Hello,

We supply farms and forestry crews, and we need a farm jack worked by a hand lever. Our customers use it in the field to lift trailers, implements and one end of a vehicle. We expect to sell 20,000 a year.

It should lift 1,800 kg on firm, level ground, with the load chocked so that it cannot roll. The lifting nose has to go under a ledge 140 mm above the ground and carry it up to at least 275 mm. Each full pump of the lever should gain at least 18 mm. One person pushing with 400 N at the middle of the grip should raise 300 kg. For heavier lifts he may put a pipe over the lever to lengthen it.

The jack must also lower any load from 100 kg upward, step by step, with the same lever. Changing between raising and lowering should take one hand and no more than 50 N. If somebody overloads the lever and something gives way, the load must not drop more than 30 mm.

Crews will use the same tool as a clamp, on work between 170 and 300 mm tall, with a squeeze of 3 kN.

One person carries it, so it may weigh 10.5 kg at most. It travels in a locker 600 mm long, 280 mm wide and 150 mm deep inside. It lives outdoors in mud and rain, gets washed with a hose, and is oiled by hand now and then.

Please send us a design with your check against these points, including any that you cannot meet.

Regards

# The design

**What the loads come to**

I rate the jack at 2,000 kg, 19.6 kN, which is a tenth over the brief. The load sits on the nose's first crest, 77 mm from the bar's axis, so bar and base see 19.6 × 0.077 = 1.51 kN·m. While the lever is pushed down, the linkage carries the load, the hand's push and friction. I estimate 26 kN in the link, and use that for every piece in its path.

**Lifting beside the load**

A single-stage hydraulic ram under the load needs about 135 mm of stroke. With its ends it is then taller than the 140 mm ledge. A screw beside the load with a 5 mm pitch gains 5 mm a turn, where 18 mm a pump is asked. So a lever walks two runners up a perforated bar, and the nose stands out from the upper runner.

The bar is an I-section, 51 × 22 mm with a 10 mm web, 520 mm long, in C45 at 30 HRC. Across a hole its section modulus is about 7,400 mm³, so 1.51 kN·m gives 205 MPa, and the direct load adds 40.

**How far apart the holes can be**

The holes are 15 mm high at a pitch of 21 mm, which leaves 6 mm rungs. Taken as a beam 20 mm long, built in at both ends, a rung under 26 kN spread over 9 mm sees 40 N·m at its middle. On 60 mm³ that is 670 MPa, against a yield of roughly 720. Its ends see 61 N·m, but the holes' round corners thicken them. An 18 mm pitch would leave 3 mm rungs and four times the stress. There are 20 holes. With the clamp fitted, the pins work in the third to the sixteenth.

**A short lever that stows**

To raise 1,800 kg with 400 N, even without friction, the lever would have to be (17.7 / 0.4 + 1) × 27 = 1,220 mm long. That cannot go in the locker. I make it 328 mm from pivot to end and rely on the pipe for heavy lifts.

The link's pin is 27 mm from the handle's pivot. At 29.5 mm, 400 N on the grip would raise an estimated 282 kg, short of the 300 asked. A lever 20 mm longer would about close that gap, but the hanging handle's end is only some 20 mm off the ground. The pivot boss and the link's eye, of 12 and 13.5 mm radius, need 25.5 mm between centres. A swing of 120° draws the runners together by 46 mm, and the pins change over at 20 and 41 mm of it.

The handle is a 33.7 × 7.1 mm S355 tube welded to a folded fork. Its section modulus is about 3,340 mm³. With 26 kN in the link and the hands on the grip, the tube's root sees 26 × 27 × 185 / 282 = 461 N·m, or 138 MPa. With a metre of lever it is about 190 MPa. The wall is that thick so that the link's lower pin gives way before the tube does.

**Pins that click up and are drawn down**

Each runner carries a sprung pin that enters the web by 7 mm. A bevel on top lets the pin ride out on the way up, and a flat underneath carries the load.

For lowering, the pins must come out in turn. Drawing both at once would drop the load. A cam bar with two ramps, 52.5 mm or two and a half pitches apart, draws whichever pin is unloaded, while friction holds the loaded one in. A spring pushes the cam bar down. A latch that goes 5 mm past dead centre holds it up for raising.

**One pin that gives way first**

The link's lower pin is soft steel with two 9 mm necks. At a shear strength near 290 MPa it goes at 2 × 63.6 × 290 = 37 kN. The upper runner then falls back into its last hole, at most about 21 mm.

**Standing the bar up**

Welding the hardened C45 bar to its plate would invite cracks, so the bar drops into a welded socket and is bolted there. The bar bears on its front edge, which leaves 19.6 × (77 − 25.5) = 1.01 kN·m. The end of the socket's slot, an M8 bolt and a block behind the heel share it. The plate is 180 × 110 mm and reaches 22 mm beyond the load line.

**The clamp on top**

An iron jaw is bolted behind the bar's top, with a shoulder and a lug against the bar's edges to keep it square. It also ends the upward travel. Between nose and jaw there is 336 mm at the bottom and 147 mm at the top.

**Making 20,000 a year**

Runners and clamp are sand cast in ductile iron, with draft and round edges. The runners' ways are cored, then broached only where the bar's edges run. The small runner's heavy pin boss needs a chill. Once machined, both runners are austempered. The large runner's warning mark isn't in the model yet; it is to be printed on its paint, on both sides of the web under the nose, and lacquered. The bar has one section all along, which would suit rolling. Our shop rolls no sections, so it is forged, with hot-pierced holes.

Base plate, socket, fork, link, cam bar and latch are blanked or stamped and formed in dies. Bends have a radius of 0.8 to 1.5 times the sheet's thickness, and holes stay away from them. Climbing pins are turned, hardened and ground; link pins are cold headed. Springs are coiled, and the handle tube and heel block are sawn. The grip is moulded in EPDM. Bolts, nuts, washers, spring pins and split pins are bought in standard sizes.

**Order of assembly**

Weld and coat the base and the handle, then bolt the bar into its socket. Nest the small runner in the large one, fit reversing spring, cam bar and latch, and slide the set down the bar. Add climbing springs, pins and cross pins. Pin the link on, fit the grip and the handle, and bolt on the clamp last. Oil the jack and try it under load.

**Check against the brief**

*1,800 kg: not shown.* I estimate 236 MPa in the neck of the large runner's leg, and 352 with the load at the nose's root, against some 600 in austempered iron. Corners of the small runner's way and the mouths of the pin bores yield locally. That stays open: they need more metal, or their life at 1,800 kg must be worked out. Hand-worked lifting gear is tested at 1.5 times its load without lasting bend, and 1.5 × 352 = 528 MPa. Plain ductile iron yields at 370, which is why both runners are austempered. The test must show that the corners hold too. At the 2,000 kg rating the bar's rungs fail this test on paper: 1.5 × 19.6 = 29.4 kN gives them 758 MPa, over their yield of 720. They must be thicker or harder, unless a closer sum with the holes' round corners clears them. The welded base needs a proof load.

*Ledge at 140 mm: met.* The nose's lip is 124 mm up at rest. *Raised to 275 mm: met*, at 308 less about 2 mm as the bar leans. *18 mm a pump: met*, with 21.

*300 kg at 400 N: to be tested.* The link gets 400 × 282 / 27 = 4.2 kN. Less the push itself that is about 385 kg. Friction takes an estimated 19% of it, which leaves some 310 kg. That is little in hand, so the friction must be measured.

*Lowering from 100 kg: to be tested.* Below an estimated 50 to 68 kg both pins come out and the runners drop. That is under the 100 kg asked, but the hazard needs a softer reversing spring, or your answer on whether a warning will do. A mark on the large runner is to warn to take lighter loads off before the latch goes down, and to keep clear. *50 N at the latch: to be tested*, estimated at 38.

*Drop of 30 mm: not shown.* Geometry gives 21 when raising, if the rungs hold. At the pin's 37 kN they see 670 × 37 / 26 = 953 MPa, before any shock, so they must be sized for the catch. The shock, and a failure while lowering, are to be tested. Inspect both runners and the bar's rungs after a sheared pin, as they may have yielded. The pin protects the tube with a pipe of any length. As the pin goes, the tube's root sees up to 37 × 27 = 999 N·m, or 299 MPa. If the pin is a tenth stronger than I reckon, that is 329, against a yield of 355. The tube's weld and the fork's back take the same moment and must outlast the pin too, which is to be tested. A 3.2 mm wall would see 467 MPa and yield before the pin goes.

*Clamping: the opening is met; 3 kN is to be tested*, with an estimated margin of 1.3. The ratchet holds only every 21 mm, so packing takes up the rest.

*10.5 kg: to be weighed.* The estimated 10.0 leaves 5%, which casting tolerance and weld beads can use up; if they do, the castings must be lightened. *Locker: met*, at 542 × 238 × 124 mm with the handle upright, though nothing clips it there.

*Mud and rain: to be tested.* Nothing is sealed, and run dry, unloaded runners may hang on the upper pin when lowering.

Two more limits. With nothing to steady the load, the jack stands under 2,000 kg on the first crest only when low. The brief's chocked load is steadied by its other wheels, and the mark on the large runner is to forbid lifting one that nothing else steadies. And the clamp reaches 120 mm out, 455 mm up, so a tall flat side meets it. The load then sits on the third crest, 127 mm out and 28 beyond the plate, so the jaw must be shortened, or come off for such lifts with another upper stop in its place.

**Open points**

- Holding up release: the tests and changes named above, and your answer on the warning.
- Before the dies are cut: the friction in the linkage, to be measured.

design.py (build123d, millimetres) builds the pieces and their assembly, and ends with product, the parts list, where each made piece names the folder of its shop programs. Its other words: bodies: what moves as one, the first standing still; joins: how the copies of a body hold; joints: a tree, each at 0 in the pose drawn; holds_by: the pair that keeps a setting, or hand, or load; stops: copies that meet at the end of a range; loops: pins that close a linkage; followers: pushed along until they touch; springs: their two ends; order: each copy with the way it comes from, and how far; show: about six seconds of the product at work; set: formed after fitting; carries: the load of its use; yearly: how many are made in a year; spec: the ratings, loads, sizes and flows of such a product; turn: leaves its place by turning. Part 1 of 2:

FILE: design.py
"""Farm jack, 20 inch: a lever walks two runners with sprung pins up a perforated bar."""
from math import cos, hypot, radians, sin, sqrt, tan

from build123d import *


# Outlines are lists of corners: (x, z) or (x, z, radius).

# Folded pieces and castings. A gauge is a thickness and its inside bend radius
# Socket, fork, cam bar and latch are of S355MC, the strip for cold forming, which folds round half its thickness
SOCKET_GAUGE, FORK_GAUGE, LINK_GAUGE, CAM_GAUGE, LATCH_GAUGE = (5, 4), (6, 5), (4, 6), (3, 2.5), (4, 3.5)
DRAFT, RIM_R, ROOT_R, CAST_GAP, PLAY = 1.5, 1.5, 2, 1, 0.7

# Bar, of one section all along; heights are above the floor
BAR_W, BAR_T, BAR_L = 51, 22, 520
FLANGE_TIP, FLANGE_ROOT, BAR_CORNER = 6.5, 8.5, 2
WEB = 10
HOLES, PITCH, HOLE_W, HOLE_H, HOLE_R, FIRST_HOLE_Z = 20, 21, 20, 15, 4.5, 50
BASE_BOLT_Z, BASE_BOLT_HOLE = 27.5, 8.4  # ISO 273 fine for M8, so that the class 8.8 bolt takes its share of the bar's lean
CLAMP_Z, CLAMP_BOLT_HOLE = 500, 13.5  # ISO 273 for M12

# Base. The nose's load leans the bar against the end of the socket's slot and its bolt, and its heel against the block
PLATE_L, PLATE_W, PLATE_T, PLATE_X, PLATE_CORNER = 180, 110, 6, 9, 8
LIP_Y, LIP_H, LIP_ANGLE, LIP_R = 49, 12.5, 55, 8
BEAD_X, BEAD_L, BEAD_W, BEAD_H, BEAD_SLOPE = 74, 60, 18, 2.5, 25
PLATE_HOLE, PLATE_HOLE_AT = 13, (-36, -32)
SOCKET_H, SOCKET_IN, SLOT_W = 40, 12, 51.8
SOCKET_TOP, SOCKET_HEEL, SOCKET_TOE, SOCKET_END = 41, -53, 71.5, 5.5
DIMPLE_FLOOR, DIMPLE_R = 20, 4.5  # above the bolt its sides run straight up, so that it leaves the die
DIMPLE_PLAY = 0.4  # on each side of the web, so that the coated bar drops into the coated socket
PADS, PAD_SIZE, PAD_DEPTH = [(x, 10) for x in (-24.5, 24.5)], (12, 6, 2), 1.7
HEEL_BLOCK = (20, 14, 8)

# Top clamp, about its bolt; y = 0 is the face toward the bar
CLAMP_TOP, CLAMP_BOTTOM, CLAMP_HEEL, CLAMP_TIP = 20, -45, -33.5, 120
CLAMP_FRONT, CLAMP_LUG, CLAMP_EYE_END = -11, (-29, 5), 71
CLAMP_BACK, CLAMP_WEB = 7, (-7, 3)
JAW = [(CLAMP_TIP, CLAMP_BOTTOM, 2.5), (CLAMP_TIP, -15, 6), (43, CLAMP_TOP, 15)]
JAW_RECESS = [(41, -32, 4), (112, -32, 5), (112, -20, 5), (41, 11, 4)]
TEETH, TEETH_X, TOOTH_PITCH, TOOTH_H = 15, 70, 5.2, 1.5

# Both runners; heights are above the runner's own climbing pin
WALL_X, WAY_X, WAY_Y = -35, BAR_W / 2 + PLAY, BAR_T / 2 + PLAY
CORE_X, CORE_Y, WAY_LAND = WAY_X - 1, WAY_Y - 1, 15.5  # the cored way is broached where the bar's flanges run
PIN_BORE, BOSS_R, BOSS_IN, BOSS_OUT = 14, 12.5, 6.5, 28.5
ARCH_X, ARCH_Y = 18, 58.5
BRACKET_X, BRACKET_Y, BRACKET_LEG_TOP = 24.5, 65.5, -4.5
SLACK = 1  # with the handle down, the lower pin is so far above its seat, which leaves spare stroke past each click

# Large runner
LARGE_FACE, LARGE_TOP, LARGE_BOTTOM, FOOT_TOP, FOOT_BOTTOM = 18, 84, -16, -115.5, -126
LEG_X, LEG_BACK, LEG_RAMP = 27, 46.5, (-7.5, -19)
LEG_FACE, LEG_WEB = 28.5, 36.5
SLEEVE = [(WALL_X, LARGE_BOTTOM, 3), (LEG_BACK, LARGE_BOTTOM, 3), (LEG_BACK, 5, 60), (35, LARGE_TOP, 3), (-41, LARGE_TOP, 3), (WALL_X, 71, 10)]
LEG = [(22, 0, 3), (22, -17, 3), (LEG_X, -22, 8), (LEG_X, -111, 5), (22.5, -117, 3), (22.5, FOOT_BOTTOM, 3), (43.5, FOOT_BOTTOM, 3),
       (43.5, -80, 5), (LEG_BACK, -72, 5), (LEG_BACK, 0, 3)]
LEG_RIB_Y, LEG_RIB_FLAT, LEG_RIB_ENDS = 42, (-45, -22), (-70, 12)  # its crest, and its two ramps, which keep clear of both cross pins
LEG_RIB = [(19, LARGE_TOP, 3), (19, -14, 8), (LEG_X, -27, 20), *LEG[3:-1], *SLEEVE[2:4]]
LARGE_WINDOW = (-20, 20, -3, 69, 6)
LARGE_BRACKET = (-13, 13)  # underside and top
PIVOT, PIVOT_BOSS = (-38, 40), 24
PIVOT_SHANK, PIVOT_HOLE = (13, 49), 13.2  # a DIN 610 fit bolt M12 x 70, whose plain shank carries both cheeks
CRESTS, CREST_X, CREST_PITCH, CREST_Z, TROUGH_Z = 3, 77, 25, -54, -59.5
WAVES = [(CREST_X + k * CREST_PITCH / 2, TROUGH_Z if k % 2 else CREST_Z, 11) for k in range(-1, 2 * CRESTS)]
NOSE = [(38, -39, 3), (46, -39, 3), (46, TROUGH_Z, 16), *WAVES, (150.5, -47.5, 3), (154.5, -55.5, 4), (145, -63.5, 5), (38, -67, 3)]
NOSE_RIB = [(38, -117.5, 3), (67, -107.5, 10), (120, -105, 75), (146, -61, 2), (38, -61, 3)]
RIB_FACE, RIB_ROOT, NOSE_HOLE, NOSE_HOLE_AT = 4.5, 3, 13, (105, -85)
POCKET_W, POCKET_MOUTH, POCKET_TOP, HOUSING_BOTTOM, HOUSING_Y = 15, 51, 79, 10.5, 39.5
POST, POST_D, POST_Y, POST_STOCK, SPIGOT_D, SPIGOT_Y = (27.5, 19), 19, 46.5, 2, 13.6, 51.1
LATCH_SCREW, TAP_DEPTH, TAP_DRILL, TAP_DRILL_DEPTH = 8, 17, 6.8, 20

# Small runner
SMALL_FACE, SMALL_TOP, SMALL_BOTTOM, SMALL_END, HORN_Z = 20, 15, -29, 34.5, -39.5
EAR, EAR_R = (-55, 1), 13
SMALL_SLEEVE = [(SMALL_END, SMALL_TOP, 3), (EAR[0] - EAR_R, SMALL_TOP, EAR_R), (EAR[0] - EAR_R, -7.5, EAR_R), (WALL_X, -22, 14),
                (WALL_X, HORN_Z, 3), (-28, HORN_Z, 2.5), (-25, -35, 3), (-10, SMALL_BOTTOM, 40), (SMALL_END, SMALL_BOTTOM, 4)]
SMALL_WINDOW = (-18.5, 18.5, -20, 5.5, 5)
SMALL_BRACKET = (-20, SMALL_TOP)  # deeper, as this pin takes the link's whole thrust and its tail bears down on the arch
KEEPER_Y, KEEPER_Z = (27.7, 33), (-37, -31)

# Handle, about the pivot and lying along -x
HANDLE_DROOP, HANDLE_SWING = 30.5, 119.9
FORK_L, FORK_H, FORK_IN, FORK_CHIN, LOBE_R = 97, 44, LARGE_FACE + PLAY, -20.5, 13.5
CRANK, SPARE_HOLE, SPARE_HOLE_AT = (-21.6, -16.2), 9, (-40, -1.5)
TUBE_D, TUBE_Z = 33.7, -11
TUBE_WALL, TUBE_L, GRIP_BORE, GRIP_END = 7.1, 227, 32.7, 4
GRIP_D, GRIP_L, GRIP_LIP, GRIP_BAND, GRIP_RIBS, FLUTE_R, FLUTE_DEPTH = 37.5, 92, (39.5, 2.5), 13, 40, 0.9, 0.5

# Link, about its lower pin
LINK_LEAN, LINK_IN, LINK_BACK, LINK_NECK, LINK_HEEL, LINK_THROAT, EYE_R = 6, 8, -20, -6, -13, 10, 13.5
LINK_BRIDGE = (23, 47, 6)  # its lower and upper edge, and how far the lower one rises round the fold
LINK_PIN_D, LINK_TAIL = 11.8, 5
SPLIT_HOLE, SPLIT_D, SPLIT_LEG = 3.2, 2.9, 20  # ISO 1234
LINK_HOLE, LINK_SHANK, LINK_HEAD, LINK_END_PLAY = 14, 13.8, (22, 4.5), 0.9
SHEAR_HOLE, SHEAR_NECK, SHEAR_GROOVE = 12, 9, 2  # the soft lower pin shears at 37 kN, which is 2,900 kg on the nose
UPPER_SPIN, LOWER_SPIN = -45, -127  # the ways in which the split pins point

# Climbing pins and reversing gear, about the upper pin and with the latch up
PIN_D, PIN_L, PIN_TIP_Y, PIN_LAND, PIN_CHAMFER, BEVEL = 13.7, 71, -2, 2, 1, 42
PIN_FLAT, FLAT_L, FLAT_R = 5.2, 9, 6  # a flat, so far under the axis, spreads the load over 9 of the rung's width
CROSS_D, CROSS_WALL, CROSS_L = 5, 1, 50  # ISO 8752
PIN_SPRING_D, PIN_SPRING_WIRE, PIN_SPRING_L = 17, 1, ARCH_Y - BOSS_OUT - CROSS_D
CAM_SPRING_D, CAM_SPRING_WIRE, CAM_SPRING_L, CAM_SPRING_Y = 13.5, 1.3, 35, SMALL_FACE + POCKET_W / 2
CAM_BACK, CAM_EDGE, CAM_CREST, CAM_HEAD, CAM_TAIL, CAM_TRAVEL = 20.2, 27, 37.5, 43.5, -121, 26
RAMP_ANGLE, UPPER_RAMP, LOWER_CAM_END, BLADE_TOP = 42, 15.3, -4.5, 59
LOWER_RAMP = UPPER_RAMP - 2.5 * PITCH  # half a pitch off, so that one pin is in before the other is drawn
TAB_TOP, TAB_W, TAB_Y = POCKET_TOP - CAM_SPRING_L, 12, 22
FLANGE_X, FLANGE_Y, FLANGE_Z, FLANGE_FOOT = (-18, 35), 53, 71, 63
LATCH_HOLE, LATCH_HUB, LATCH_ARM, LATCH_ARCH, LATCH_SWING = 14, 13, 10, 24, 73.8
TOE_R, PAST_CENTRE = 4, 5  # the latch's toe lifts the flange, and goes so far past dead centre
THUMB_ANGLE, THUMB_H = 140, 20

# Fasteners. ISO 4017 and 10511 hexagons: across flats, head, nut, lock nut. ISO 7089, ISO 7093 and DIN 7989 washers: bore, outside, thickness
HEX = {8: (13, 5.3, 6.8, 9.2), 12: (18, 7.5, 10.8, 14.4)}
WASHER_8, WASHER_12, LATCH_WASHER, CLAMP_WASHER = (8.4, 16, 1.6), (13, 24, 2.5), (8.4, 24, 2), (13.5, 24, 8)


def turned(point, degrees):
    """A point turned anticlockwise about the origin."""
    c, s = cos(radians(degrees)), sin(radians(degrees))
    return point[0] * c - point[1] * s, point[0] * s + point[1] * c


def toward(point, length, degrees):
    x, z = turned((length, 0), degrees)
    return point[0] + x, point[1] + z


def crank_pin(swing):
    """Where the upper link pin is when the handle is raised by so many degrees."""
    x, z = turned(CRANK, HANDLE_DROOP - swing)
    return MAIN_PIVOT[0] + x, MAIN_PIVOT[1] + z


def stroke(swing):
    """How far that swing draws the runners together."""
    x, z = crank_pin(swing)
    return z - sqrt(hypot(*LINK_EYE) ** 2 - (x - LOWER_PIN[0]) ** 2) - LOWER_PIN[1]


# Places that follow from the sizes. The upper climbing pin sits in the seventh hole.
HOLE_ROW = [FIRST_HOLE_Z - PLATE_T + k * PITCH for k in range(HOLES)]
BASE_BOLT_AT = (0, BASE_BOLT_Z - PLATE_T)
BOLT_HOLES = [(BASE_BOLT_AT, BASE_BOLT_HOLE), ((0, CLAMP_Z - PLATE_T), CLAMP_BOLT_HOLE)]
LARGE_Z = FIRST_HOLE_Z + 6 * PITCH - HOLE_H / 2 + PIN_FLAT
SMALL_Z = LARGE_Z - 4 * PITCH + SLACK
MAIN_PIVOT, LATCH_PIVOT = (PIVOT[0], LARGE_Z + PIVOT[1]), (POST[0], LARGE_Z + POST[1])
LOWER_PIN, UPPER_PIN = (EAR[0], SMALL_Z + EAR[1]), crank_pin(0)
LINK_EYE = turned((UPPER_PIN[0] - LOWER_PIN[0], UPPER_PIN[1] - LOWER_PIN[1]), -LINK_LEAN)
FORK_OUT, FORK_EDGES = FORK_IN + FORK_GAUGE[0], (TUBE_Z - FORK_H / 2, TUBE_Z + FORK_H / 2)
EAR_IN = LINK_IN + LINK_GAUGE[0] + PLAY
SHEAR_PLANES = [-SMALL_FACE + way * (EAR_IN - PLAY / 2) for way in (-1, 1)]
CROSS_Y, CLAMP_Y = BOSS_OUT + CROSS_D / 2, WEB / 2 + CLAMP_WASHER[2]
CAM_X, CAM_WEB_Z = BOSS_R + PLAY + CAM_GAUGE[0] / 2, TAB_TOP + CAM_GAUGE[1]
THUMB_SPAN = [(FLANGE_Z - POST[1] - drop) / sin(radians(THUMB_ANGLE)) for drop in (LATCH_ARM, 0)]
CHEEK_TOP, DIMPLE_Y, PAD_Y = SOCKET_H - sum(SOCKET_GAUGE), WEB / 2 + DIMPLE_PLAY + SOCKET_GAUGE[0], SOCKET_IN + SOCKET_GAUGE[0] - PAD_DEPTH


def side(y):
    """The plane at y, drawn on in x and z; it faces -y."""
    return Plane.XZ.offset(-y)


def outline(*corners):
    with BuildSketch() as sketch:
        with BuildLine():
            FilletPolyline(*[c[:2] for c in corners], radius=[sum(c[2:]) for c in corners], close=True)
        make_face()
    return sketch.sketch


def patch(x0, x1, z0, z1, radius=0):
    return outline((x0, z0, radius), (x1, z0, radius), (x1, z1, radius), (x0, z1, radius))


def disc(at, diameter):
    with BuildSketch() as sketch:
        with Locations(at):
            Circle(diameter / 2)
    return sketch.sketch


def drafted(shape, y0, y1, rim=RIM_R, angle=DRAFT):
    """A cast or forged feature: a shape in x and z that rises from y0 to y1, with draft and a round rim."""
    with BuildPart() as feature:
        with BuildSketch(side(y0)):
            add(shape)
        extrude(amount=y0 - y1)
        draft(feature.faces().filter_by(Axis.Y, reverse=True), Plane((0, y0, 0), z_dir=(0, y1 - y0, 0)), angle)
        if rim:
            fillet(feature.faces().sort_by(Axis.Y, reverse=y1 > y0)[0].edges(), rim)
    return feature.part


def upright(section, z0, z1):
    """A section in x and y that runs from z0 to z1."""
    with BuildPart() as feature:
        with BuildSketch(Plane.XY.offset(z0)):
            add(section)
        extrude(amount=z1 - z0)
    return feature.part


def folded(gauge, *corners):
    """The section of bent sheet whose middle runs through these corners."""
    with BuildSketch() as section:
        with BuildLine():
            FilletPolyline(*corners, radius=gauge[1] + gauge[0] / 2)
        trace(line_width=gauge[0])
    return section.sketch


def ring(bore, outside, length):
    with BuildPart() as piece:
        with BuildSketch():
            Circle(outside / 2)
            Circle(bore / 2, mode=Mode.SUBTRACT)
        extrude(amount=length)
    return piece.part


def bar_section():
    x, y = BAR_W / 2, BAR_T / 2
    quarter = [(x - FLANGE_ROOT, WEB / 2, 3), (x - FLANGE_TIP, y, 2), (x, y, BAR_CORNER)]
    right = [*quarter, *[(u, -v, r) for u, v, r in quarter[::-1]]]
    return outline(*right, *[(-u, v, r) for u, v, r in right[::-1]])


def climbing_hole():
    with BuildSketch() as hole:
        Circle(HOLE_W / 2)
        Rectangle(BAR_W, HOLE_H, mode=Mode.INTERSECT)
        fillet(hole.edges().filter_by(GeomType.LINE).vertices(), HOLE_R)
    return hole.sketch


def make_bar():
    with BuildPart() as bar:
        add(upright(bar_section(), 0, BAR_L))
        with BuildSketch(Plane.XZ):
            with Locations(*[(0, z) for z in HOLE_ROW]):
                add(climbing_hole())
            add([disc(*hole) for hole in BOLT_HOLES])
        extrude(amount=BAR_T, both=True, mode=Mode.SUBTRACT)
    return bar.part


def base_form(lift):
    """All that lies under one face of the base plate: lift is 0 for its underside and PLATE_T for its top."""
    knee = LIP_Y + (PLATE_T / 2 - lift) * tan(radians(LIP_ANGLE / 2))
    inset = (PLATE_T - lift) * tan(radians(BEAD_SLOPE / 2))
    y, z = toward((knee, lift), 2 * LIP_H, LIP_ANGLE)
    with BuildPart() as form:
        with BuildSketch(Plane.YZ):  # two lips
            add(outline((-y, z), (-knee, lift, LIP_R + PLATE_T - lift), (knee, lift, LIP_R + PLATE_T - lift), (y, z), (y, -30), (-y, -30)))
        extrude(amount=PLATE_L / 2 + 15, both=True)
        with BuildSketch(Plane.XY.offset(lift)), GridLocations(2 * BEAD_X, 0, 2, 1):  # two beads
            SlotOverall(BEAD_L - 2 * inset, BEAD_W - 2 * inset, rotation=90)
        extrude(amount=BEAD_H, taper=90 - BEAD_SLOPE)
        for level, radius in ((lift, 2 * PLATE_T - lift), (lift + BEAD_H, PLATE_T + lift)):
            rims = form.edges().filter_by_position(Axis.Z, level - 0.01, level + 0.01)
            fillet([e for e in rims if abs(abs(e.center().X) - BEAD_X) < BEAD_W], radius)
    return form.part


def make_base_plate():
    with BuildPart() as plate:
        with BuildSketch():
            RectangleRounded(PLATE_L, PLATE_W, PLATE_CORNER)
            add(disc(PLATE_HOLE_AT, PLATE_HOLE), mode=Mode.SUBTRACT)
        extrude(amount=LIP_H)
        add(base_form(PLATE_T), mode=Mode.INTERSECT)
        add(base_form(0), mode=Mode.SUBTRACT)
    return plate.part


def socket_outline():
    return outline((SOCKET_HEEL, 0, 2), (SOCKET_TOE, 0, 2), (SOCKET_TOE, SOCKET_END, 2), (SOCKET_TOP, CHEEK_TOP), (SOCKET_TOP, SOCKET_H),
                   (-SOCKET_TOP, SOCKET_H), (-SOCKET_TOP, CHEEK_TOP), (SOCKET_HEEL, SOCKET_END, 2))


def socket_form(lift):
    """All that lies within one face of the socket: lift is 0 for its inside and the sheet's thickness for its outside."""
    sheet, r = SOCKET_GAUGE
    y, floor, knee = SOCKET_IN + lift, WEB / 2 + DIMPLE_PLAY + lift, DIMPLE_FLOOR / 2 + (sheet - lift) * tan(radians(45 / 2))
    with BuildPart() as dimple:  # the bolt draws two of them in toward the bar's web
        with BuildSketch() as section:
            add(outline((0, floor), (knee, floor, DIMPLE_R + sheet - lift), (knee + y - floor, y, DIMPLE_R + lift), (SOCKET_TOP, y), (SOCKET_TOP, y + 1), (0, y + 1)))
        revolve(axis=Axis.Y, revolution_arc=180)
        add(upright(section.sketch, 0, SOCKET_H))
        mirror(about=Plane.YZ)
    with BuildPart() as form:
        add(upright(patch(SOCKET_HEEL - 10, SOCKET_TOE + 10, -y, y), -10, SOCKET_H - sheet + lift))
        with Locations((0, 0, BASE_BOLT_AT[1])), PolarLocations(0, 2):
            add(dimple.part, mode=Mode.SUBTRACT)
        fillet([e for e in form.edges().group_by(Axis.Z)[-1] if abs(e.center().Y) > 1], r + lift)
    return form.part


def make_base_socket():
    with BuildPart() as socket:
        with BuildSketch(Plane.XZ):
            add(socket_outline())
            add([patch(-SLOT_W / 2, SLOT_W / 2, CHEEK_TOP, SOCKET_H), disc(BASE_BOLT_AT, BASE_BOLT_HOLE)], mode=Mode.SUBTRACT)
        extrude(amount=BAR_T, both=True)
        add(socket_form(SOCKET_GAUGE[0]), mode=Mode.INTERSECT)
        add(socket_form(0), mode=Mode.SUBTRACT)
        for y in (PAD_Y + PAD_DEPTH, -PAD_Y):  # two pads are struck into each cheek, as lanced tabs would lock it in the die
            with BuildSketch(side(y)), Locations(*PADS):
                RectangleRounded(*PAD_SIZE)
            extrude(amount=PAD_DEPTH, mode=Mode.SUBTRACT)
    return socket.part


def make_heel_block():
    with BuildPart() as block:
        Box(*HEEL_BLOCK, align=(Align.MAX, Align.CENTER, Align.MIN))
    return block.part


def top_clamp_casting():
    notch = outline((-2.5, -0.3), (2.5, -0.3), (0, TOOTH_H, 1))
    x, y = toward((WAY_X, 0), BAR_T, DRAFT - 90)
    seat = outline((WAY_X, 0, ROOT_R), (x, y), (-x, y), (-WAY_X, 0, ROOT_R))
    with BuildSketch() as eye:
        add(outline(*JAW_RECESS))
        add(patch(0, CLAMP_EYE_END, CLAMP_BOTTOM, CLAMP_TOP), mode=Mode.INTERSECT)
        fillet(eye.vertices().group_by(Axis.X)[-1], 3)
    with BuildPart() as clamp:
        add(drafted(outline(*JAW, (0, CLAMP_TOP, 3), (0, CLAMP_BOTTOM, 3)), 0, CLAMP_FRONT))
        add(drafted(patch(CLAMP_HEEL, -10, *CLAMP_LUG, 2), 0, CLAMP_FRONT))
        add(upright(seat, -BAR_W, BAR_W), mode=Mode.SUBTRACT)  # jaw and lug keep the clamp square to the bar
        add(drafted(outline(*JAW, (CLAMP_HEEL, CLAMP_TOP, 8), (CLAMP_HEEL, CLAMP_BOTTOM, 8)), 0, CLAMP_BACK))
        for face, web in zip((CLAMP_FRONT, CLAMP_BACK), CLAMP_WEB):
            add([drafted(outline(*JAW_RECESS), face, web), drafted(eye.sketch, 0, face, 0, -DRAFT)], mode=Mode.SUBTRACT)
            with Locations((TEETH_X, 0, CLAMP_BOTTOM)), GridLocations(TOOTH_PITCH, 0, TEETH, 1):
                add(drafted(notch, 0, face, 0, -DRAFT), mode=Mode.SUBTRACT)
    return clamp.part


def make_top_clamp():
    with BuildPart() as clamp:
        add(top_clamp_casting())
        with Locations(Plane.XZ):
            Hole(CLAMP_BOLT_HOLE / 2)
    return clamp.part


def cored_way():
    return patch(-CORE_X, CORE_X, -CORE_Y, CORE_Y, ROOT_R)


def broached_way():
    with BuildSketch() as way:
        add(patch(WAY_LAND, WAY_X, -WAY_Y, WAY_Y, ROOT_R))
        mirror(about=Plane.YZ)
        Rectangle(BAR_W, WEB)
    return way.sketch

def pin_bracket(low, top):
    # Boss and arch guide a climbing pin. Its cross pin lies 2 clear over both legs, which keeps the bevel on top
    high, crown = BRACKET_LEG_TOP, top - 0.5
    right = [(BRACKET_X, low, 3), (BRACKET_X, high, 3), (BOSS_R, high, RIM_R), (BOSS_R, crown, 10)]
    with BuildPart() as bracket:
        add(drafted(patch(-BRACKET_X - 3, BRACKET_X + 3, low - 3, crown + 3, 3), CORE_Y, SMALL_FACE, 0))  # the wall that it stands on
        add(drafted(outline(*right, *[(-x, z, r) for x, z, r in right[::-1]]), SMALL_FACE, BRACKET_Y, 0))
        add(drafted(patch(-BOSS_R, BOSS_R, low, crown, 10), CORE_Y, BOSS_IN))
        fillet([e for wall in bracket.faces().filter_by(Axis.Y) for root in wall.inner_wires() for e in root.edges()], ROOT_R)
        split(bisect_by=Plane((0, 0, top), z_dir=(0, *turned((0, 1), -DRAFT))), keep=Keep.BOTTOM)
        with BuildSketch():  # round shoulders, and the opening, with a way for the cam bar on each side of the boss
            add(patch(-BAR_W, BAR_W, BOSS_OUT, BRACKET_Y + 1))
            add(patch(-BRACKET_X, BRACKET_X, 0, BRACKET_Y, 14), mode=Mode.SUBTRACT)
            add(outline((0, BOSS_OUT), (BOSS_R, BOSS_OUT), (BOSS_R, SMALL_FACE), (ARCH_X, SMALL_FACE), (ARCH_X, ARCH_Y, 5), (0, ARCH_Y)))
            mirror(about=Plane.YZ)
        extrude(amount=BRACKET_X, both=True, mode=Mode.SUBTRACT)
    return bracket.part

def leg_rib():
    # Each stroke bends the leg where it leaves the sleeve, so a rib behind it runs from the nose up to the latch's post
    (low, high), (foot, head) = LEG_RIB_FLAT, LEG_RIB_ENDS
    with BuildPart() as rib:
        add(drafted(outline(*LEG_RIB), 0, LEG_RIB_Y))
        with BuildSketch(Plane.YZ):
            add(outline((0, foot), (LEG_FACE - ROOT_R, foot), (LEG_RIB_Y, low), (LEG_RIB_Y, high), (LARGE_FACE - ROOT_R, head), (0, head)))
        extrude(amount=LEG_BACK, mode=Mode.INTERSECT)
    return rib.part


def large_runner_casting():
    with BuildPart() as runner:
        add(drafted(outline(*LEG), 0, -LEG_FACE))
        split(bisect_by=Plane((0, -LARGE_FACE, LEG_RAMP[0]), z_dir=(0, LEG_RAMP[0] - LEG_RAMP[1], LARGE_FACE - LEG_FACE)))
        add([drafted(shape, 0, -LARGE_FACE) for shape in (outline(*SLEEVE), outline(*NOSE), disc(PIVOT, PIVOT_BOSS))])
        add(drafted(outline(*NOSE_RIB), 0, -RIB_FACE))
        fillet(runner.edges().filter_by_position(Axis.Y, -RIB_FACE - 0.01, -RIB_FACE + 0.01), RIB_ROOT)
        mirror(about=Plane.XZ)
        add(leg_rib())
        for y in (-SMALL_FACE - CAST_GAP, SMALL_FACE + CAST_GAP):  # room for the small runner
            add(drafted(patch(0, LEG_WEB, FOOT_TOP, LARGE_BOTTOM, 4), 0, y, ROOT_R), mode=Mode.SUBTRACT)
        add(upright(cored_way(), FOOT_BOTTOM, LARGE_TOP), mode=Mode.SUBTRACT)
        add(drafted(patch(*LARGE_WINDOW), -LARGE_FACE, 0, 0), mode=Mode.SUBTRACT)
        add(pin_bracket(*LARGE_BRACKET))
        # The face that the cam bar runs on, the latch's post, and the spring's housing: a trough that leads into a closed pocket
        add(drafted(patch(-ARCH_X - 2, ARCH_X + 2, 0, LARGE_TOP - 3, 3), WAY_Y, SMALL_FACE, 0))
        add(drafted(disc(POST, POST_D), LARGE_FACE, SPIGOT_Y + POST_STOCK))
        add(drafted(patch(-BOSS_R, BOSS_R, HOUSING_BOTTOM, LARGE_TOP - 0.5, 4), WAY_Y, HOUSING_Y, 3))
        for y, top in ((SMALL_FACE + POCKET_W, POCKET_TOP), (ARCH_Y, POCKET_MOUTH)):
            add(upright(patch(-POCKET_W / 2, POCKET_W / 2, SMALL_FACE, y, 2), TAB_TOP - CAM_GAUGE[0] - CAM_TRAVEL, top), mode=Mode.SUBTRACT)
    return runner.part


def make_large_runner():
    with BuildPart() as runner:
        add(large_runner_casting())
        add(upright(broached_way(), FOOT_BOTTOM, LARGE_TOP), mode=Mode.SUBTRACT)
        for at, d in ((PIVOT, PIVOT_HOLE), (NOSE_HOLE_AT, NOSE_HOLE)):
            with Locations(Plane.XZ), Locations(at):
                Hole(d / 2)
        with BuildSketch(side(BRACKET_Y)):
            Circle(PIN_BORE / 2)
        extrude(amount=BRACKET_Y, mode=Mode.SUBTRACT)
        with BuildSketch(side(POST_Y)):  # spigot for the latch, tapped M8
            add(disc(POST, POST_D))
        extrude(amount=-POST_D, mode=Mode.SUBTRACT)
        for d, depth, mode in ((SPIGOT_D, SPIGOT_Y - POST_Y, Mode.ADD), (LATCH_SCREW, TAP_DEPTH, Mode.SUBTRACT), (TAP_DRILL, TAP_DRILL_DEPTH, Mode.SUBTRACT)):
            with BuildSketch(side(SPIGOT_Y)):
                add(disc(POST, d))
            extrude(amount=depth, mode=mode)
    return runner.part


def small_runner_casting():
    with BuildPart() as runner:
        add(drafted(outline(*SMALL_SLEEVE), 0, -SMALL_FACE))
        mirror(about=Plane.XZ)
        for way in (cored_way(), patch(2 * EAR[0], WALL_X + 0.5, -EAR_IN, EAR_IN, ROOT_R)):  # for the bar and for the link
            add(upright(way, HORN_Z, SMALL_TOP), mode=Mode.SUBTRACT)
        add(drafted(patch(*SMALL_WINDOW), -SMALL_FACE, 0, 0), mode=Mode.SUBTRACT)
        add(pin_bracket(*SMALL_BRACKET))
        # A T-shaped keeper holds both tails of the cam bar down through all its travel
        add(drafted(patch(WALL_X + 3, ARCH_X, KEEPER_Z[0], SMALL_BOTTOM + 5, 3), CORE_Y, SMALL_FACE, 0))
        add(drafted(patch(-BOSS_R, BOSS_R, *KEEPER_Z, 2.5), SMALL_FACE, KEEPER_Y[0], 0))
        add(drafted(patch(-ARCH_X, ARCH_X, *KEEPER_Z, 2.5), *KEEPER_Y))
    return runner.part


def make_small_runner():
    with BuildPart() as runner:
        add(small_runner_casting())
        add(upright(broached_way(), HORN_Z, SMALL_TOP), mode=Mode.SUBTRACT)
        with Locations(Plane.XZ), Locations(EAR):
            Hole(SHEAR_HOLE / 2)
        with BuildSketch(side(BRACKET_Y)):
            Circle(PIN_BORE / 2)
        extrude(amount=BRACKET_Y, mode=Mode.SUBTRACT)
    return runner.part


def make_climbing_pin():
    with BuildPart() as pin:  # its tip is at z = 0, bevelled toward +y and flat toward -y
        Cylinder(PIN_D / 2, PIN_L, align=(Align.CENTER, Align.CENTER, Align.MAX))
        chamfer(pin.edges().sort_by(Axis.Z)[0], PIN_CHAMFER)
        split(bisect_by=Plane((0, PIN_LAND - PIN_FLAT, 0), z_dir=(0, *turned((0, 1), -BEVEL))), keep=Keep.BOTTOM)
        with BuildSketch(Plane.YZ):
            add(patch(-2 * PIN_D, -PIN_FLAT, -FLAT_L - FLAT_R, PIN_D, FLAT_R))
        extrude(amount=PIN_D, both=True, mode=Mode.SUBTRACT)
        with Locations(Plane.YZ), Locations((0, PIN_TIP_Y - CROSS_Y)):
            Hole(CROSS_D / 2)
    return pin.part


def make_climbing_spring():
    return ring(PIN_SPRING_D - 2 * PIN_SPRING_WIRE, PIN_SPRING_D, PIN_SPRING_L)  # the room that its coils fill


def make_reversing_spring():
    return ring(CAM_SPRING_D - 2 * CAM_SPRING_WIRE, CAM_SPRING_D, CAM_SPRING_L)  # the room that its coils fill


def cam_blade():
    run = (CAM_CREST - CAM_EDGE) / tan(radians(RAMP_ANGLE))
    lower, upper = [((CAM_EDGE, foot, 2), (CAM_CREST, foot + run, 2)) for foot in (LOWER_RAMP, UPPER_RAMP)]
    return outline((CAM_BACK, CAM_TAIL, 3), (CAM_EDGE, CAM_TAIL, 3), *lower, (CAM_CREST, LOWER_CAM_END, 1.5), (CAM_EDGE, LOWER_CAM_END, 1.5),
                   *upper, (CAM_CREST, BLADE_TOP), (CAM_BACK, BLADE_TOP, 3))


def make_cam_bar():
    sheet = CAM_GAUGE[0]
    y, seat, flange = CAM_HEAD - sheet / 2, TAB_TOP - sheet / 2, FLANGE_Z + sheet / 2
    with BuildPart() as cam:  # two blades lift each cross pin by both ends; their head straddles the spring's housing
        with BuildSketch(Plane.YZ.offset(CAM_X)):
            add(cam_blade())
        extrude(amount=sheet / 2, both=True)
        add(upright(folded(CAM_GAUGE, (CAM_X, CAM_EDGE), (CAM_X, y), (0, y)), CAM_WEB_Z, BLADE_TOP))
        add(upright(patch(0, CAM_X - sheet / 2 - CAM_GAUGE[1] - sheet, CAM_HEAD - sheet, CAM_HEAD), BLADE_TOP, FLANGE_FOOT))
        mirror(about=Plane.YZ)
        with BuildSketch(Plane.YZ):  # seat of the spring
            add(folded(CAM_GAUGE, (TAB_Y, seat), (y, seat), (y, BLADE_TOP)))
        extrude(amount=TAB_W / 2, both=True)
        with BuildSketch(Plane.YZ.offset(FLANGE_X[0])):  # flange that the latch lifts
            add(folded(CAM_GAUGE, (y, FLANGE_FOOT), (y, flange), (FLANGE_Y, flange)))
        extrude(amount=FLANGE_X[1] - FLANGE_X[0])
    return cam.part


def latch_blade():
    top, back = FLANGE_Z - POST[1], PAST_CENTRE + TOE_R
    inner, outer = [turned((r, 0), THUMB_ANGLE) for r in THUMB_SPAN]
    with BuildSketch() as blade:
        add(outline((back, 0), (back, top, TOE_R), outer, inner, (-back / 2, top - LATCH_ARM, LATCH_ARCH), (-back / 2, 0)))
        Circle(LATCH_HUB)
        fillet([v for v in blade.vertices() if v.Y > 1 and hypot(v.X, v.Y) < LATCH_HUB + 1], 4)
        Circle(LATCH_HOLE / 2, mode=Mode.SUBTRACT)
    return blade.sketch


def make_latch():
    sheet, r = LATCH_GAUGE
    with BuildPart() as latch:  # once its toe is past centre, the cam bar's flange lies flat on its arm and keeps it up
        with BuildSketch(side(sheet)):
            add(latch_blade())
        extrude(amount=sheet)
        with BuildSketch(Plane.XY.rotated((0, 90 - THUMB_ANGLE, 0)).offset(THUMB_SPAN[0])):  # thumb piece
            add(outline((0, 0), (-r - sheet, 0, r + sheet), (-r - sheet, THUMB_H), (-r, THUMB_H), (-r, sheet, r), (0, sheet)))
        extrude(amount=THUMB_SPAN[1] - THUMB_SPAN[0])
    return latch.part


def channel(cheek, gauge, inside, back, low, high, slant=0):
    """Two cheeks, folded from a back at x = back. The lower edge may rise round the fold."""
    sheet, r = gauge
    y, fold = inside + sheet / 2, (back + sheet + r, inside - r)
    with BuildPart() as piece:
        add(upright(folded(gauge, (back + sheet / 2, 0), (back + sheet / 2, y), (fold[0] + 1, y)), low, high))
        if slant:
            with BuildSketch(*[Plane((*fold, low + slant * a / 90), x_dir=turned((0, 1), a), z_dir=turned((1, 0), a)) for a in (0, 30, 60, 90)]):
                add(patch(1, r + sheet + 1, -2 * slant, 0))
            loft(mode=Mode.SUBTRACT)
            add(upright(patch(back, fold[0], 0, fold[1]), low, low + slant), mode=Mode.SUBTRACT)
        with BuildSketch(side(inside + sheet)):
            add(cheek)
        extrude(amount=sheet)
        mirror(about=Plane.XZ)
    return piece.part


def fork_cheek():
    root, (low, high) = sum(FORK_GAUGE) - FORK_L, FORK_EDGES
    with BuildSketch() as cheek:
        add(outline((root, low), (FORK_CHIN, low, 3), turned((LOBE_R, 0), -52), (0, high), (root, high)))
        Circle(LOBE_R)
        fillet(cheek.vertices().sort_by_distance((-LOBE_R / 2, high, 0))[0], 6)
        add([disc((0, 0), PIVOT_HOLE), disc(CRANK, LINK_HOLE), disc(SPARE_HOLE_AT, SPARE_HOLE)], mode=Mode.SUBTRACT)
    return cheek.sketch


def make_handle_fork():
    return channel(fork_cheek(), FORK_GAUGE, FORK_IN, -FORK_L, *FORK_EDGES)


def link_cheek():
    (x, z), root = LINK_EYE, LINK_BACK + sum(LINK_GAUGE)
    with BuildSketch() as cheek:  # the upper eye is cranked, to pass the pivot boss when the handle is upright
        add(outline((LINK_HEEL, LINK_HEEL, 12), (EYE_R, LINK_HEEL, 12), (x, z), (x, z + EYE_R), (LINK_NECK, z + EYE_R, 13),
                    (LINK_NECK, LINK_BRIDGE[1], 3.5), (root, LINK_BRIDGE[1]), (root, LINK_BRIDGE[0]), (LINK_HEEL, 5, 20)))
        add(disc(LINK_EYE, 2 * EYE_R))
        fillet(cheek.vertices().sort_by_distance((x, z - EYE_R, 0))[0], LINK_THROAT)
        add([disc((0, 0), SHEAR_HOLE), disc(LINK_EYE, LINK_HOLE)], mode=Mode.SUBTRACT)
    return cheek.sketch


def make_link():
    return channel(link_cheek(), LINK_GAUGE, LINK_IN, LINK_BACK, *LINK_BRIDGE)


def make_handle_tube():
    return ring(TUBE_D - 2 * TUBE_WALL, TUBE_D, TUBE_L)


def make_grip():
    r, bore, lip, floor = GRIP_D / 2, GRIP_BORE / 2, GRIP_LIP[0] / 2, GRIP_L - GRIP_END
    with BuildPart() as grip:
        with BuildSketch(Plane.XZ):
            add(outline((bore, 0, 0.5), (lip, 0, 1), (lip, GRIP_LIP[1], 1), (r, GRIP_LIP[1] + 1, 1), (r, GRIP_L, 4), (0, GRIP_L), (0, floor), (bore, floor)))
        revolve(axis=Axis.Z)
        with BuildSketch(Plane.XY.offset(GRIP_BAND)), PolarLocations(r + FLUTE_R - FLUTE_DEPTH, GRIP_RIBS, 180 / GRIP_RIBS):
            Circle(FLUTE_R)
        extrude(amount=GRIP_L, mode=Mode.SUBTRACT)
    return grip.part


def split_hole_depth(half_width):
    """From under the head of a link pin to its cross hole."""
    return 2 * half_width + WASHER_12[2] + LINK_END_PLAY + SPLIT_HOLE / 2


def link_pin_section(half_width, shank):
    r, head, tip = LINK_PIN_D / 2, LINK_HEAD[0] / 2, -split_hole_depth(half_width) - LINK_TAIL
    step = [(r, -2 * half_width - 1.1), (shank / 2, 0.7 - 2 * half_width)] if shank > LINK_PIN_D else []  # thicker where it bears
    return outline((0, tip), (r - 0.6, tip), (r, tip + 1), *step, (shank / 2, 0, 0.2), (head, 0, 0.5), (head, LINK_HEAD[1], 1), (0, LINK_HEAD[1]))


def link_pin(half_width, shank):
    with BuildPart() as pin:
        with BuildSketch(Plane.XZ):
            add(link_pin_section(half_width, shank))
        revolve(axis=Axis.Z)
        with Locations(Plane.YZ), Locations((0, -split_hole_depth(half_width))):
            Hole(SPLIT_HOLE / 2)
    return pin.part


def make_upper_link_pin():
    return link_pin(FORK_OUT, LINK_SHANK)


def make_lower_link_pin():
    with BuildPart() as pin:  # the shear pin: necked where the link meets each ear
        add(link_pin(SMALL_FACE, LINK_PIN_D))
        with Locations(*[(0, 0, z - SHEAR_GROOVE / 2) for z in SHEAR_PLANES]):
            add(ring(SHEAR_NECK, LINK_HOLE, SHEAR_GROOVE), mode=Mode.SUBTRACT)
    return pin.part


def make_cross_pin():
    return ring(CROSS_D - 2 * CROSS_WALL, CROSS_D, CROSS_L)  # as squeezed by its hole, and without its slit


def make_split_pin():
    wrap = LINK_PIN_D / 2 + 1.2
    with BuildPart() as pin:  # ISO 1234, along x: shank, eye, a straight leg, and one wrapped round the link pin
        with BuildSketch(Plane.YZ):
            Circle(SPLIT_D / 2)
        extrude(amount=wrap + 0.8, both=True)
        with Locations((-wrap - 2.4, 0)):
            Torus(2.1, 0.85)
        with BuildSketch(Plane.YZ):
            add(disc((0.6, 0), 1.6))
        extrude(amount=SPLIT_LEG)
        with BuildSketch(Plane.XZ):
            add(disc((wrap, 0), 1.5))
        revolve(axis=-Axis.Z, revolution_arc=115)
    return pin.part


def hexagon(across, height):
    r, corner = across / 2, across / 2 / cos(radians(30)) + 0.01
    with BuildPart() as piece:
        with BuildSketch():
            RegularPolygon(r, 6, major_radius=False)
        extrude(amount=height)
        with BuildSketch(Plane.XZ):
            add(outline((0, 0), (r - 0.1, 0), (corner, r / 8), (corner, height - r / 8), (r - 0.1, height), (0, height)))
        revolve(axis=Axis.Z, mode=Mode.INTERSECT)
    return piece.part


def make_bolt(d, length):
    with BuildPart() as bolt:
        Cylinder(d / 2, length, align=(Align.CENTER, Align.CENTER, Align.MAX))
        chamfer(bolt.edges().sort_by(Axis.Z)[0], 0.6)
        add(hexagon(*HEX[d][:2]))
    return bolt.part


def make_pivot_bolt():
    with BuildPart() as bolt:
        add(make_bolt(12, 70))
        Cylinder(PIVOT_SHANK[0] / 2, PIVOT_SHANK[1], align=(Align.CENTER, Align.CENTER, Align.MAX))
    return bolt.part


def make_lock_nut(d):
    across, _, height, total = HEX[d]
    with BuildPart() as nut:
        Cylinder(0.47 * across, total, align=(Align.CENTER, Align.CENTER, Align.MIN))
        fillet(nut.edges().sort_by(Axis.Z)[-1], d / 8)
        add(hexagon(across, height))
        Hole(d / 2)
    return nut.part


def make_flange_nut():
    with BuildPart() as nut:  # ISO 4161 M12
        with BuildSketch(Plane.XZ):
            add(outline((0, 0), (13, 0), (13, 1.8, 0.8), (0, 6)))
        revolve(axis=Axis.Z)
        add(hexagon(HEX[12][0], 12))
        Hole(6)
    return nut.part


def front(at, y, spin=0):
    """The place, at (x, z) and y, of a piece whose axis points to the front."""
    return Pos(at[0], y, at[1]) * Rot(90, 0, spin)


def rear(at, y, spin=0):
    return front(at, y, spin) * Rot(180, 0, 0)

if __name__ == "__main__":
    handle = Pos(MAIN_PIVOT[0], 0, MAIN_PIVOT[1]) * Rot(0, -HANDLE_DROOP, 0)
    tube = handle * Pos(-FORK_L, 0, TUBE_Z) * Rot(0, -90, 0)
    climbing_pin, climbing_spring, cross_pin = make_climbing_pin(), make_climbing_spring(), make_cross_pin()
    washer, split_pin = ring(*WASHER_12), make_split_pin()
    assembly = Compound(children=[
        Pos(PLATE_X, 0, 0) * make_base_plate(),  # Base plate-1
        Pos(-SLOT_W / 2, 0, PLATE_T) * make_heel_block(),  # Heel block-1
        Pos(0, 0, PLATE_T) * make_base_socket(),  # Base socket-1
        Pos(0, 0, PLATE_T) * make_bar(),  # Bar-1
        rear((0, BASE_BOLT_Z), DIMPLE_Y) * make_bolt(8, 35),  # Base bolt-1
        front((0, BASE_BOLT_Z), -DIMPLE_Y) * ring(*WASHER_8),  # Base washer-1
        front((0, BASE_BOLT_Z), -DIMPLE_Y - WASHER_8[2]) * make_lock_nut(8),  # Base nut-1
        rear((0, CLAMP_Z), WEB / 2) * ring(*CLAMP_WASHER),  # Clamp washer-1
        Pos(0, CLAMP_Y, CLAMP_Z) * make_top_clamp(),  # Top clamp-1
        rear((0, CLAMP_Z), CLAMP_Y + CLAMP_BACK) * make_bolt(12, 40),  # Clamp bolt-1
        front((0, CLAMP_Z), -WEB / 2) * make_flange_nut(),  # Clamp nut-1
        Pos(0, 0, LARGE_Z) * make_large_runner(),  # Large runner-1
        Pos(0, 0, SMALL_Z) * make_small_runner(),  # Small runner-1
        *[front((0, z), PIN_TIP_Y) * climbing_pin for z in (LARGE_Z, SMALL_Z)],  # Climbing pin
        *[front((0, z), ARCH_Y) * climbing_spring for z in (LARGE_Z, SMALL_Z)],  # Climbing spring
        *[Pos(-CROSS_L / 2, CROSS_Y, z) * Rot(0, 90, 0) * cross_pin for z in (LARGE_Z, SMALL_Z)],  # Cross pin
        Pos(0, 0, LARGE_Z) * make_cam_bar(),  # Cam bar-1
        Pos(0, CAM_SPRING_Y, LARGE_Z + TAB_TOP) * make_reversing_spring(),  # Reversing spring-1
        Pos(LATCH_PIVOT[0], POST_Y, LATCH_PIVOT[1]) * make_latch(),  # Latch-1
        rear(LATCH_PIVOT, SPIGOT_Y) * ring(*LATCH_WASHER),  # Latch washer-1
        rear(LATCH_PIVOT, SPIGOT_Y + LATCH_WASHER[2]) * make_bolt(LATCH_SCREW, 16),  # Latch screw, thread lock-1
        handle * make_handle_fork(),  # Handle fork-1
        tube * make_handle_tube(),  # Handle tube-1
        tube * Pos(0, 0, TUBE_L + GRIP_END - GRIP_L) * make_grip(),  # Grip-1
        Pos(LOWER_PIN[0], 0, LOWER_PIN[1]) * Rot(0, -LINK_LEAN, 0) * make_link(),  # Link-1
        rear(MAIN_PIVOT, FORK_OUT) * make_pivot_bolt(),  # Pivot bolt-1
        front(MAIN_PIVOT, -FORK_OUT - WASHER_12[2]) * make_lock_nut(12),  # Pivot nut-1
        rear(UPPER_PIN, FORK_OUT, UPPER_SPIN) * make_upper_link_pin(),  # Upper link pin-1
        rear(LOWER_PIN, SMALL_FACE, LOWER_SPIN) * make_lower_link_pin(),  # Lower link pin-1
        *[front(at, -y) * washer for at, y in ((MAIN_PIVOT, FORK_OUT), (UPPER_PIN, FORK_OUT), (LOWER_PIN, SMALL_FACE))],  # Washer
        front(UPPER_PIN, FORK_OUT - split_hole_depth(FORK_OUT), UPPER_SPIN) * split_pin,  # Split pin-1
        front(LOWER_PIN, SMALL_FACE - split_hole_depth(SMALL_FACE), LOWER_SPIN) * split_pin,  # Split pin-2
    ])

RED, BLACK, ZINC = "#cf1f31 paint", "black paint", "zinc steel"
RIGHT, REAR, UP, LEFT, FRONT, DOWN = [1, 0, 0], [0, 1, 0], [0, 0, 1], [-1, 0, 0], [0, -1, 0], [0, 0, -1]
RATING, CLAMP_RATING = 19600, 3340  # 2,000 kg on the nose, 340 kg on the clamp
PIN_IN, PIN_LIFT = WEB / 2 - PIN_TIP_Y, CAM_CREST - BOSS_OUT
CAM_WAIT, CAM_TILT = 16, 6  # how far the cam bar drops before it meets the upper cross pin; how far it leans as it goes in
SEATS = (PITCH - SLACK, 2 * PITCH - SLACK)
LOWEST, HIGHEST = PLATE_T + SOCKET_H - LARGE_Z - FOOT_BOTTOM, CLAMP_Z + CLAMP_BOTTOM - LARGE_Z - LARGE_TOP


def point(at, y=0):
    return [at[0], y, at[1]]


def behind(degrees):
    """The way back along a piece that points so many degrees above +x."""
    return point(turned((-1, 0), degrees))


def put(copies, way, travel):
    return {"put": copies.split(" + "), "from": way, "travel": travel}


def move(joints, seconds):
    return {"move": joints, "seconds": seconds}


def climb(start):
    """One hole up: the small runner is drawn up until its pin clicks in, then it stands while the large one rises, clicks and settles."""
    low, high = SEATS
    return [move({"step": high + 2}, 0.5), move({"step": high}, 0.1), move({"lift": start + PITCH + 2, "step": low - 2}, 0.6), move({"lift": start + PITCH, "step": low}, 0.1)]


def descend(start):
    """One hole down, with the latch down: each pin in turn is drawn, slides down over a rung, and enters the next hole."""
    (low, high), entry, end = SEATS, HOLE_H - PIN_LAND, start - PITCH
    return [move({"lower pin": PIN_LIFT}, 0.1), move({"step": low + entry, "lower pin": PIN_IN}, 0.2), move({"step": low, "lower pin": 0}, 0.3),
            move({"upper pin": PIN_LIFT}, 0.1), move({"lift": end + entry, "step": high - entry, "upper pin": PIN_IN}, 0.2),
            move({"lift": end, "step": high, "upper pin": 0}, 0.3)]


product = {
    "name": "Farm jack",
    "yearly": 20000,
    "pieces": {
        "Base plate": {"folder": "base_plate", "material": "structural steel S355", "finish": RED},
        "Heel block": {"folder": "heel_block", "material": "structural steel S355", "finish": RED},
        "Base socket": {"folder": "base_socket", "material": "structural steel S355", "finish": RED},
        "Bar": {"folder": "bar", "material": "steel C45", "finish": BLACK},
        "Top clamp": {"folder": "top_clamp", "material": "ductile iron", "finish": RED},
        "Large runner": {"folder": "large_runner", "material": "ductile iron", "finish": RED},  # both runners are austempered once machined
        "Small runner": {"folder": "small_runner", "material": "ductile iron", "finish": RED},
        "Climbing pin": {"folder": "climbing_pin", "material": "alloy steel 42CrMo4", "finish": ZINC},
        "Climbing spring": {"folder": "climbing_spring", "material": "spring steel", "finish": ZINC},
        "Cam bar": {"folder": "cam_bar", "material": "structural steel S355", "finish": ZINC},
        "Reversing spring": {"folder": "reversing_spring", "material": "spring steel", "finish": ZINC},
        "Latch": {"folder": "latch", "material": "structural steel S355", "finish": ZINC},
        "Handle fork": {"folder": "handle_fork", "material": "structural steel S355", "finish": RED},
        "Handle tube": {"folder": "handle_tube", "material": "structural steel S355", "finish": RED},
        "Grip": {"folder": "grip", "material": "rubber EPDM", "finish": "black rubber"},
        "Link": {"folder": "link", "material": "steel C45", "finish": RED},
        "Upper link pin": {"folder": "upper_link_pin", "material": "bolt steel 23MnB4", "finish": ZINC},
        "Lower link pin": {"folder": "lower_link_pin", "material": "cold-heading steel C10C", "finish": ZINC},
        "Base bolt": {"bought": "ISO4017 M8x35", "finish": ZINC},
        "Base washer": {"bought": "ISO7089 M8", "finish": ZINC},
        "Base nut": {"bought": "ISO7040 M8", "finish": ZINC},
        "Clamp bolt": {"bought": "ISO4017 M12x40", "finish": ZINC},
        "Clamp washer": {"bought": "thick washer DIN 7989 M12", "material": "steel", "finish": ZINC},
        "Clamp nut": {"bought": "flange nut ISO 4161 M12", "material": "steel", "finish": ZINC,
                      "threads": [{"male": False, "d": 12, "pitch": 1.75, "from": [0, 0, 0], "to": [0, 0, 12]}]},
        "Pivot bolt": {"bought": "hexagon fit bolt DIN 610 M12 x 70, 8.8", "material": "steel", "finish": ZINC,
                       "threads": [{"male": True, "d": 12, "pitch": 1.75, "from": [0, 0, -51], "to": [0, 0, -70]}]},
        "Pivot nut": {"bought": "ISO7040 M12", "finish": ZINC},
        "Washer": {"bought": "ISO7089 M12", "finish": ZINC},
        "Split pin": {"bought": "split pin ISO 1234 3.2 x 28", "material": "steel", "finish": ZINC, "set": True},
        "Cross pin": {"bought": "spring pin ISO 8752 5 x 50", "material": "spring steel", "finish": ZINC},
        "Latch screw, thread lock": {"bought": "ISO4017 M8x16", "finish": ZINC},
        "Latch washer": {"bought": "large washer ISO 7093 M8", "material": "steel", "finish": ZINC},
    },
    # The lock nut of the pivot is only snug. Pivot bolt, link pins and their washers can turn in both eyes, but each is listed with one body
    "bodies": {
        "stand": ["Base plate-1", "Heel block-1", "Base socket-1", "Bar-1", "Top clamp-1"],
        "large runner": ["Large runner-1", "Latch screw, thread lock-1", "Latch washer-1", "Climbing spring-1", "Reversing spring-1"],
        "small runner": ["Small runner-1", "Lower link pin-1", "Washer-3", "Split pin-2", "Climbing spring-2"],
        "handle": ["Handle fork-1", "Handle tube-1", "Grip-1", "Pivot bolt-1", "Washer-1", "Pivot nut-1", "Upper link pin-1", "Washer-2", "Split pin-1"],
        "link": ["Link-1"],
        "upper pin": ["Climbing pin-1", "Cross pin-1"],
        "lower pin": ["Climbing pin-2", "Cross pin-2"],
        "cam bar": ["Cam bar-1"],
        "latch": ["Latch-1"],
    },
    "joins": [
        ["Heel block-1", "Base plate-1", "weld"],  # MIG fillets along both sides and the back
        ["Base socket-1", "Base plate-1", "weld"],  # MIG fillets along both cheeks; no bead is drawn
        ["Handle tube-1", "Handle fork-1", "weld"],  # MIG fillet all round; no bead is drawn
        ["Grip-1", "Handle tube-1", "press"],  # the rubber is stretched on
        ["Cross pin-1", "Climbing pin-1", "press"],
        ["Cross pin-2", "Climbing pin-2", "press"],
    ],
    "joints": [
        {"name": "lift", "type": "slide", "on": "stand", "moves": "large runner", "at": [0, 0, LARGE_Z], "axis": UP, "range": [LOWEST, HIGHEST],
         "holds_by": ["Climbing pin-1", "Bar-1"]},  # a ratchet: free upward, but downward only as the cam bar draws the pins
        {"name": "handle", "type": "hinge", "on": "large runner", "moves": "handle", "at": point(MAIN_PIVOT), "axis": REAR, "range": [0, HANDLE_SWING],
         "holds_by": "hand"},
        {"name": "link", "type": "hinge", "on": "handle", "moves": "link", "at": point(UPPER_PIN), "axis": REAR},
        {"name": "step", "type": "slide", "on": "large runner", "moves": "small runner", "at": [0, 0, SMALL_Z], "axis": UP, "range": [0, stroke(HANDLE_SWING)],
         "holds_by": ["Climbing pin-2", "Bar-1"]},  # the bar guides it, and only its travel is counted from the large runner
        {"name": "upper pin", "type": "slide", "on": "large runner", "moves": "upper pin", "at": [0, CROSS_Y, LARGE_Z], "axis": REAR, "range": [0, PIN_LIFT]},
        {"name": "lower pin", "type": "slide", "on": "small runner", "moves": "lower pin", "at": [0, CROSS_Y, SMALL_Z], "axis": REAR, "range": [0, PIN_LIFT]},
        {"name": "latch", "type": "hinge", "on": "large runner", "moves": "latch", "at": point(LATCH_PIVOT, POST_Y), "axis": FRONT, "range": [0, LATCH_SWING],
         "holds_by": ["Cam bar-1", "Latch-1"]},
        {"name": "cam bar", "type": "slide", "on": "large runner", "moves": "cam bar", "at": [0, CAM_SPRING_Y, LARGE_Z], "axis": UP,
         "range": [-CAM_TRAVEL, -LOWER_CAM_END - CROSS_D / 2]},
    ],
    "loops": [{"between": ["link", "small runner"], "at": point(LOWER_PIN), "axis": REAR}],
    "followers": [
        {"joint": "upper pin", "between": ["Climbing pin-1", "Bar-1"], "toward": -1},
        {"joint": "lower pin", "between": ["Climbing pin-2", "Bar-1"], "toward": -1},
        {"joint": "cam bar", "between": ["Cam bar-1", "Latch-1", "Cross pin-1", "Cross pin-2"], "toward": -1},
    ],
    "stops": [
        {"joint": "lift", "at": LOWEST, "between": ["Large runner-1", "Base socket-1"]},
        {"joint": "lift", "at": HIGHEST, "between": ["Large runner-1", "Top clamp-1"]},
        {"joint": "handle", "at": 0, "between": ["Link-1", "Large runner-1"]},
        {"joint": "handle", "at": HANDLE_SWING, "between": ["Grip-1", "Top clamp-1"]},  # higher up the tube meets it, then the fork, up to 7 degrees sooner
        {"joint": "upper pin", "at": 0, "between": ["Cross pin-1", "Large runner-1"]},
        {"joint": "lower pin", "at": 0, "between": ["Cross pin-2", "Small runner-1"]},
        {"joint": "latch", "at": LATCH_SWING, "between": ["Latch-1", "Large runner-1"]},
        {"joint": "cam bar", "at": -CAM_TRAVEL, "between": ["Cam bar-1", "Large runner-1"]},
    ],
    "springs": [
        {"copy": "Climbing spring-1", "from": ["large runner", [0, ARCH_Y, LARGE_Z]], "to": ["upper pin", [0, ARCH_Y - PIN_SPRING_L, LARGE_Z]]},
        {"copy": "Climbing spring-2", "from": ["small runner", [0, ARCH_Y, SMALL_Z]], "to": ["lower pin", [0, ARCH_Y - PIN_SPRING_L, SMALL_Z]]},
        {"copy": "Reversing spring-1", "from": ["large runner", [0, CAM_SPRING_Y, LARGE_Z + POCKET_TOP]], "to": ["cam bar", [0, CAM_SPRING_Y, LARGE_Z + TAB_TOP]]},
    ],
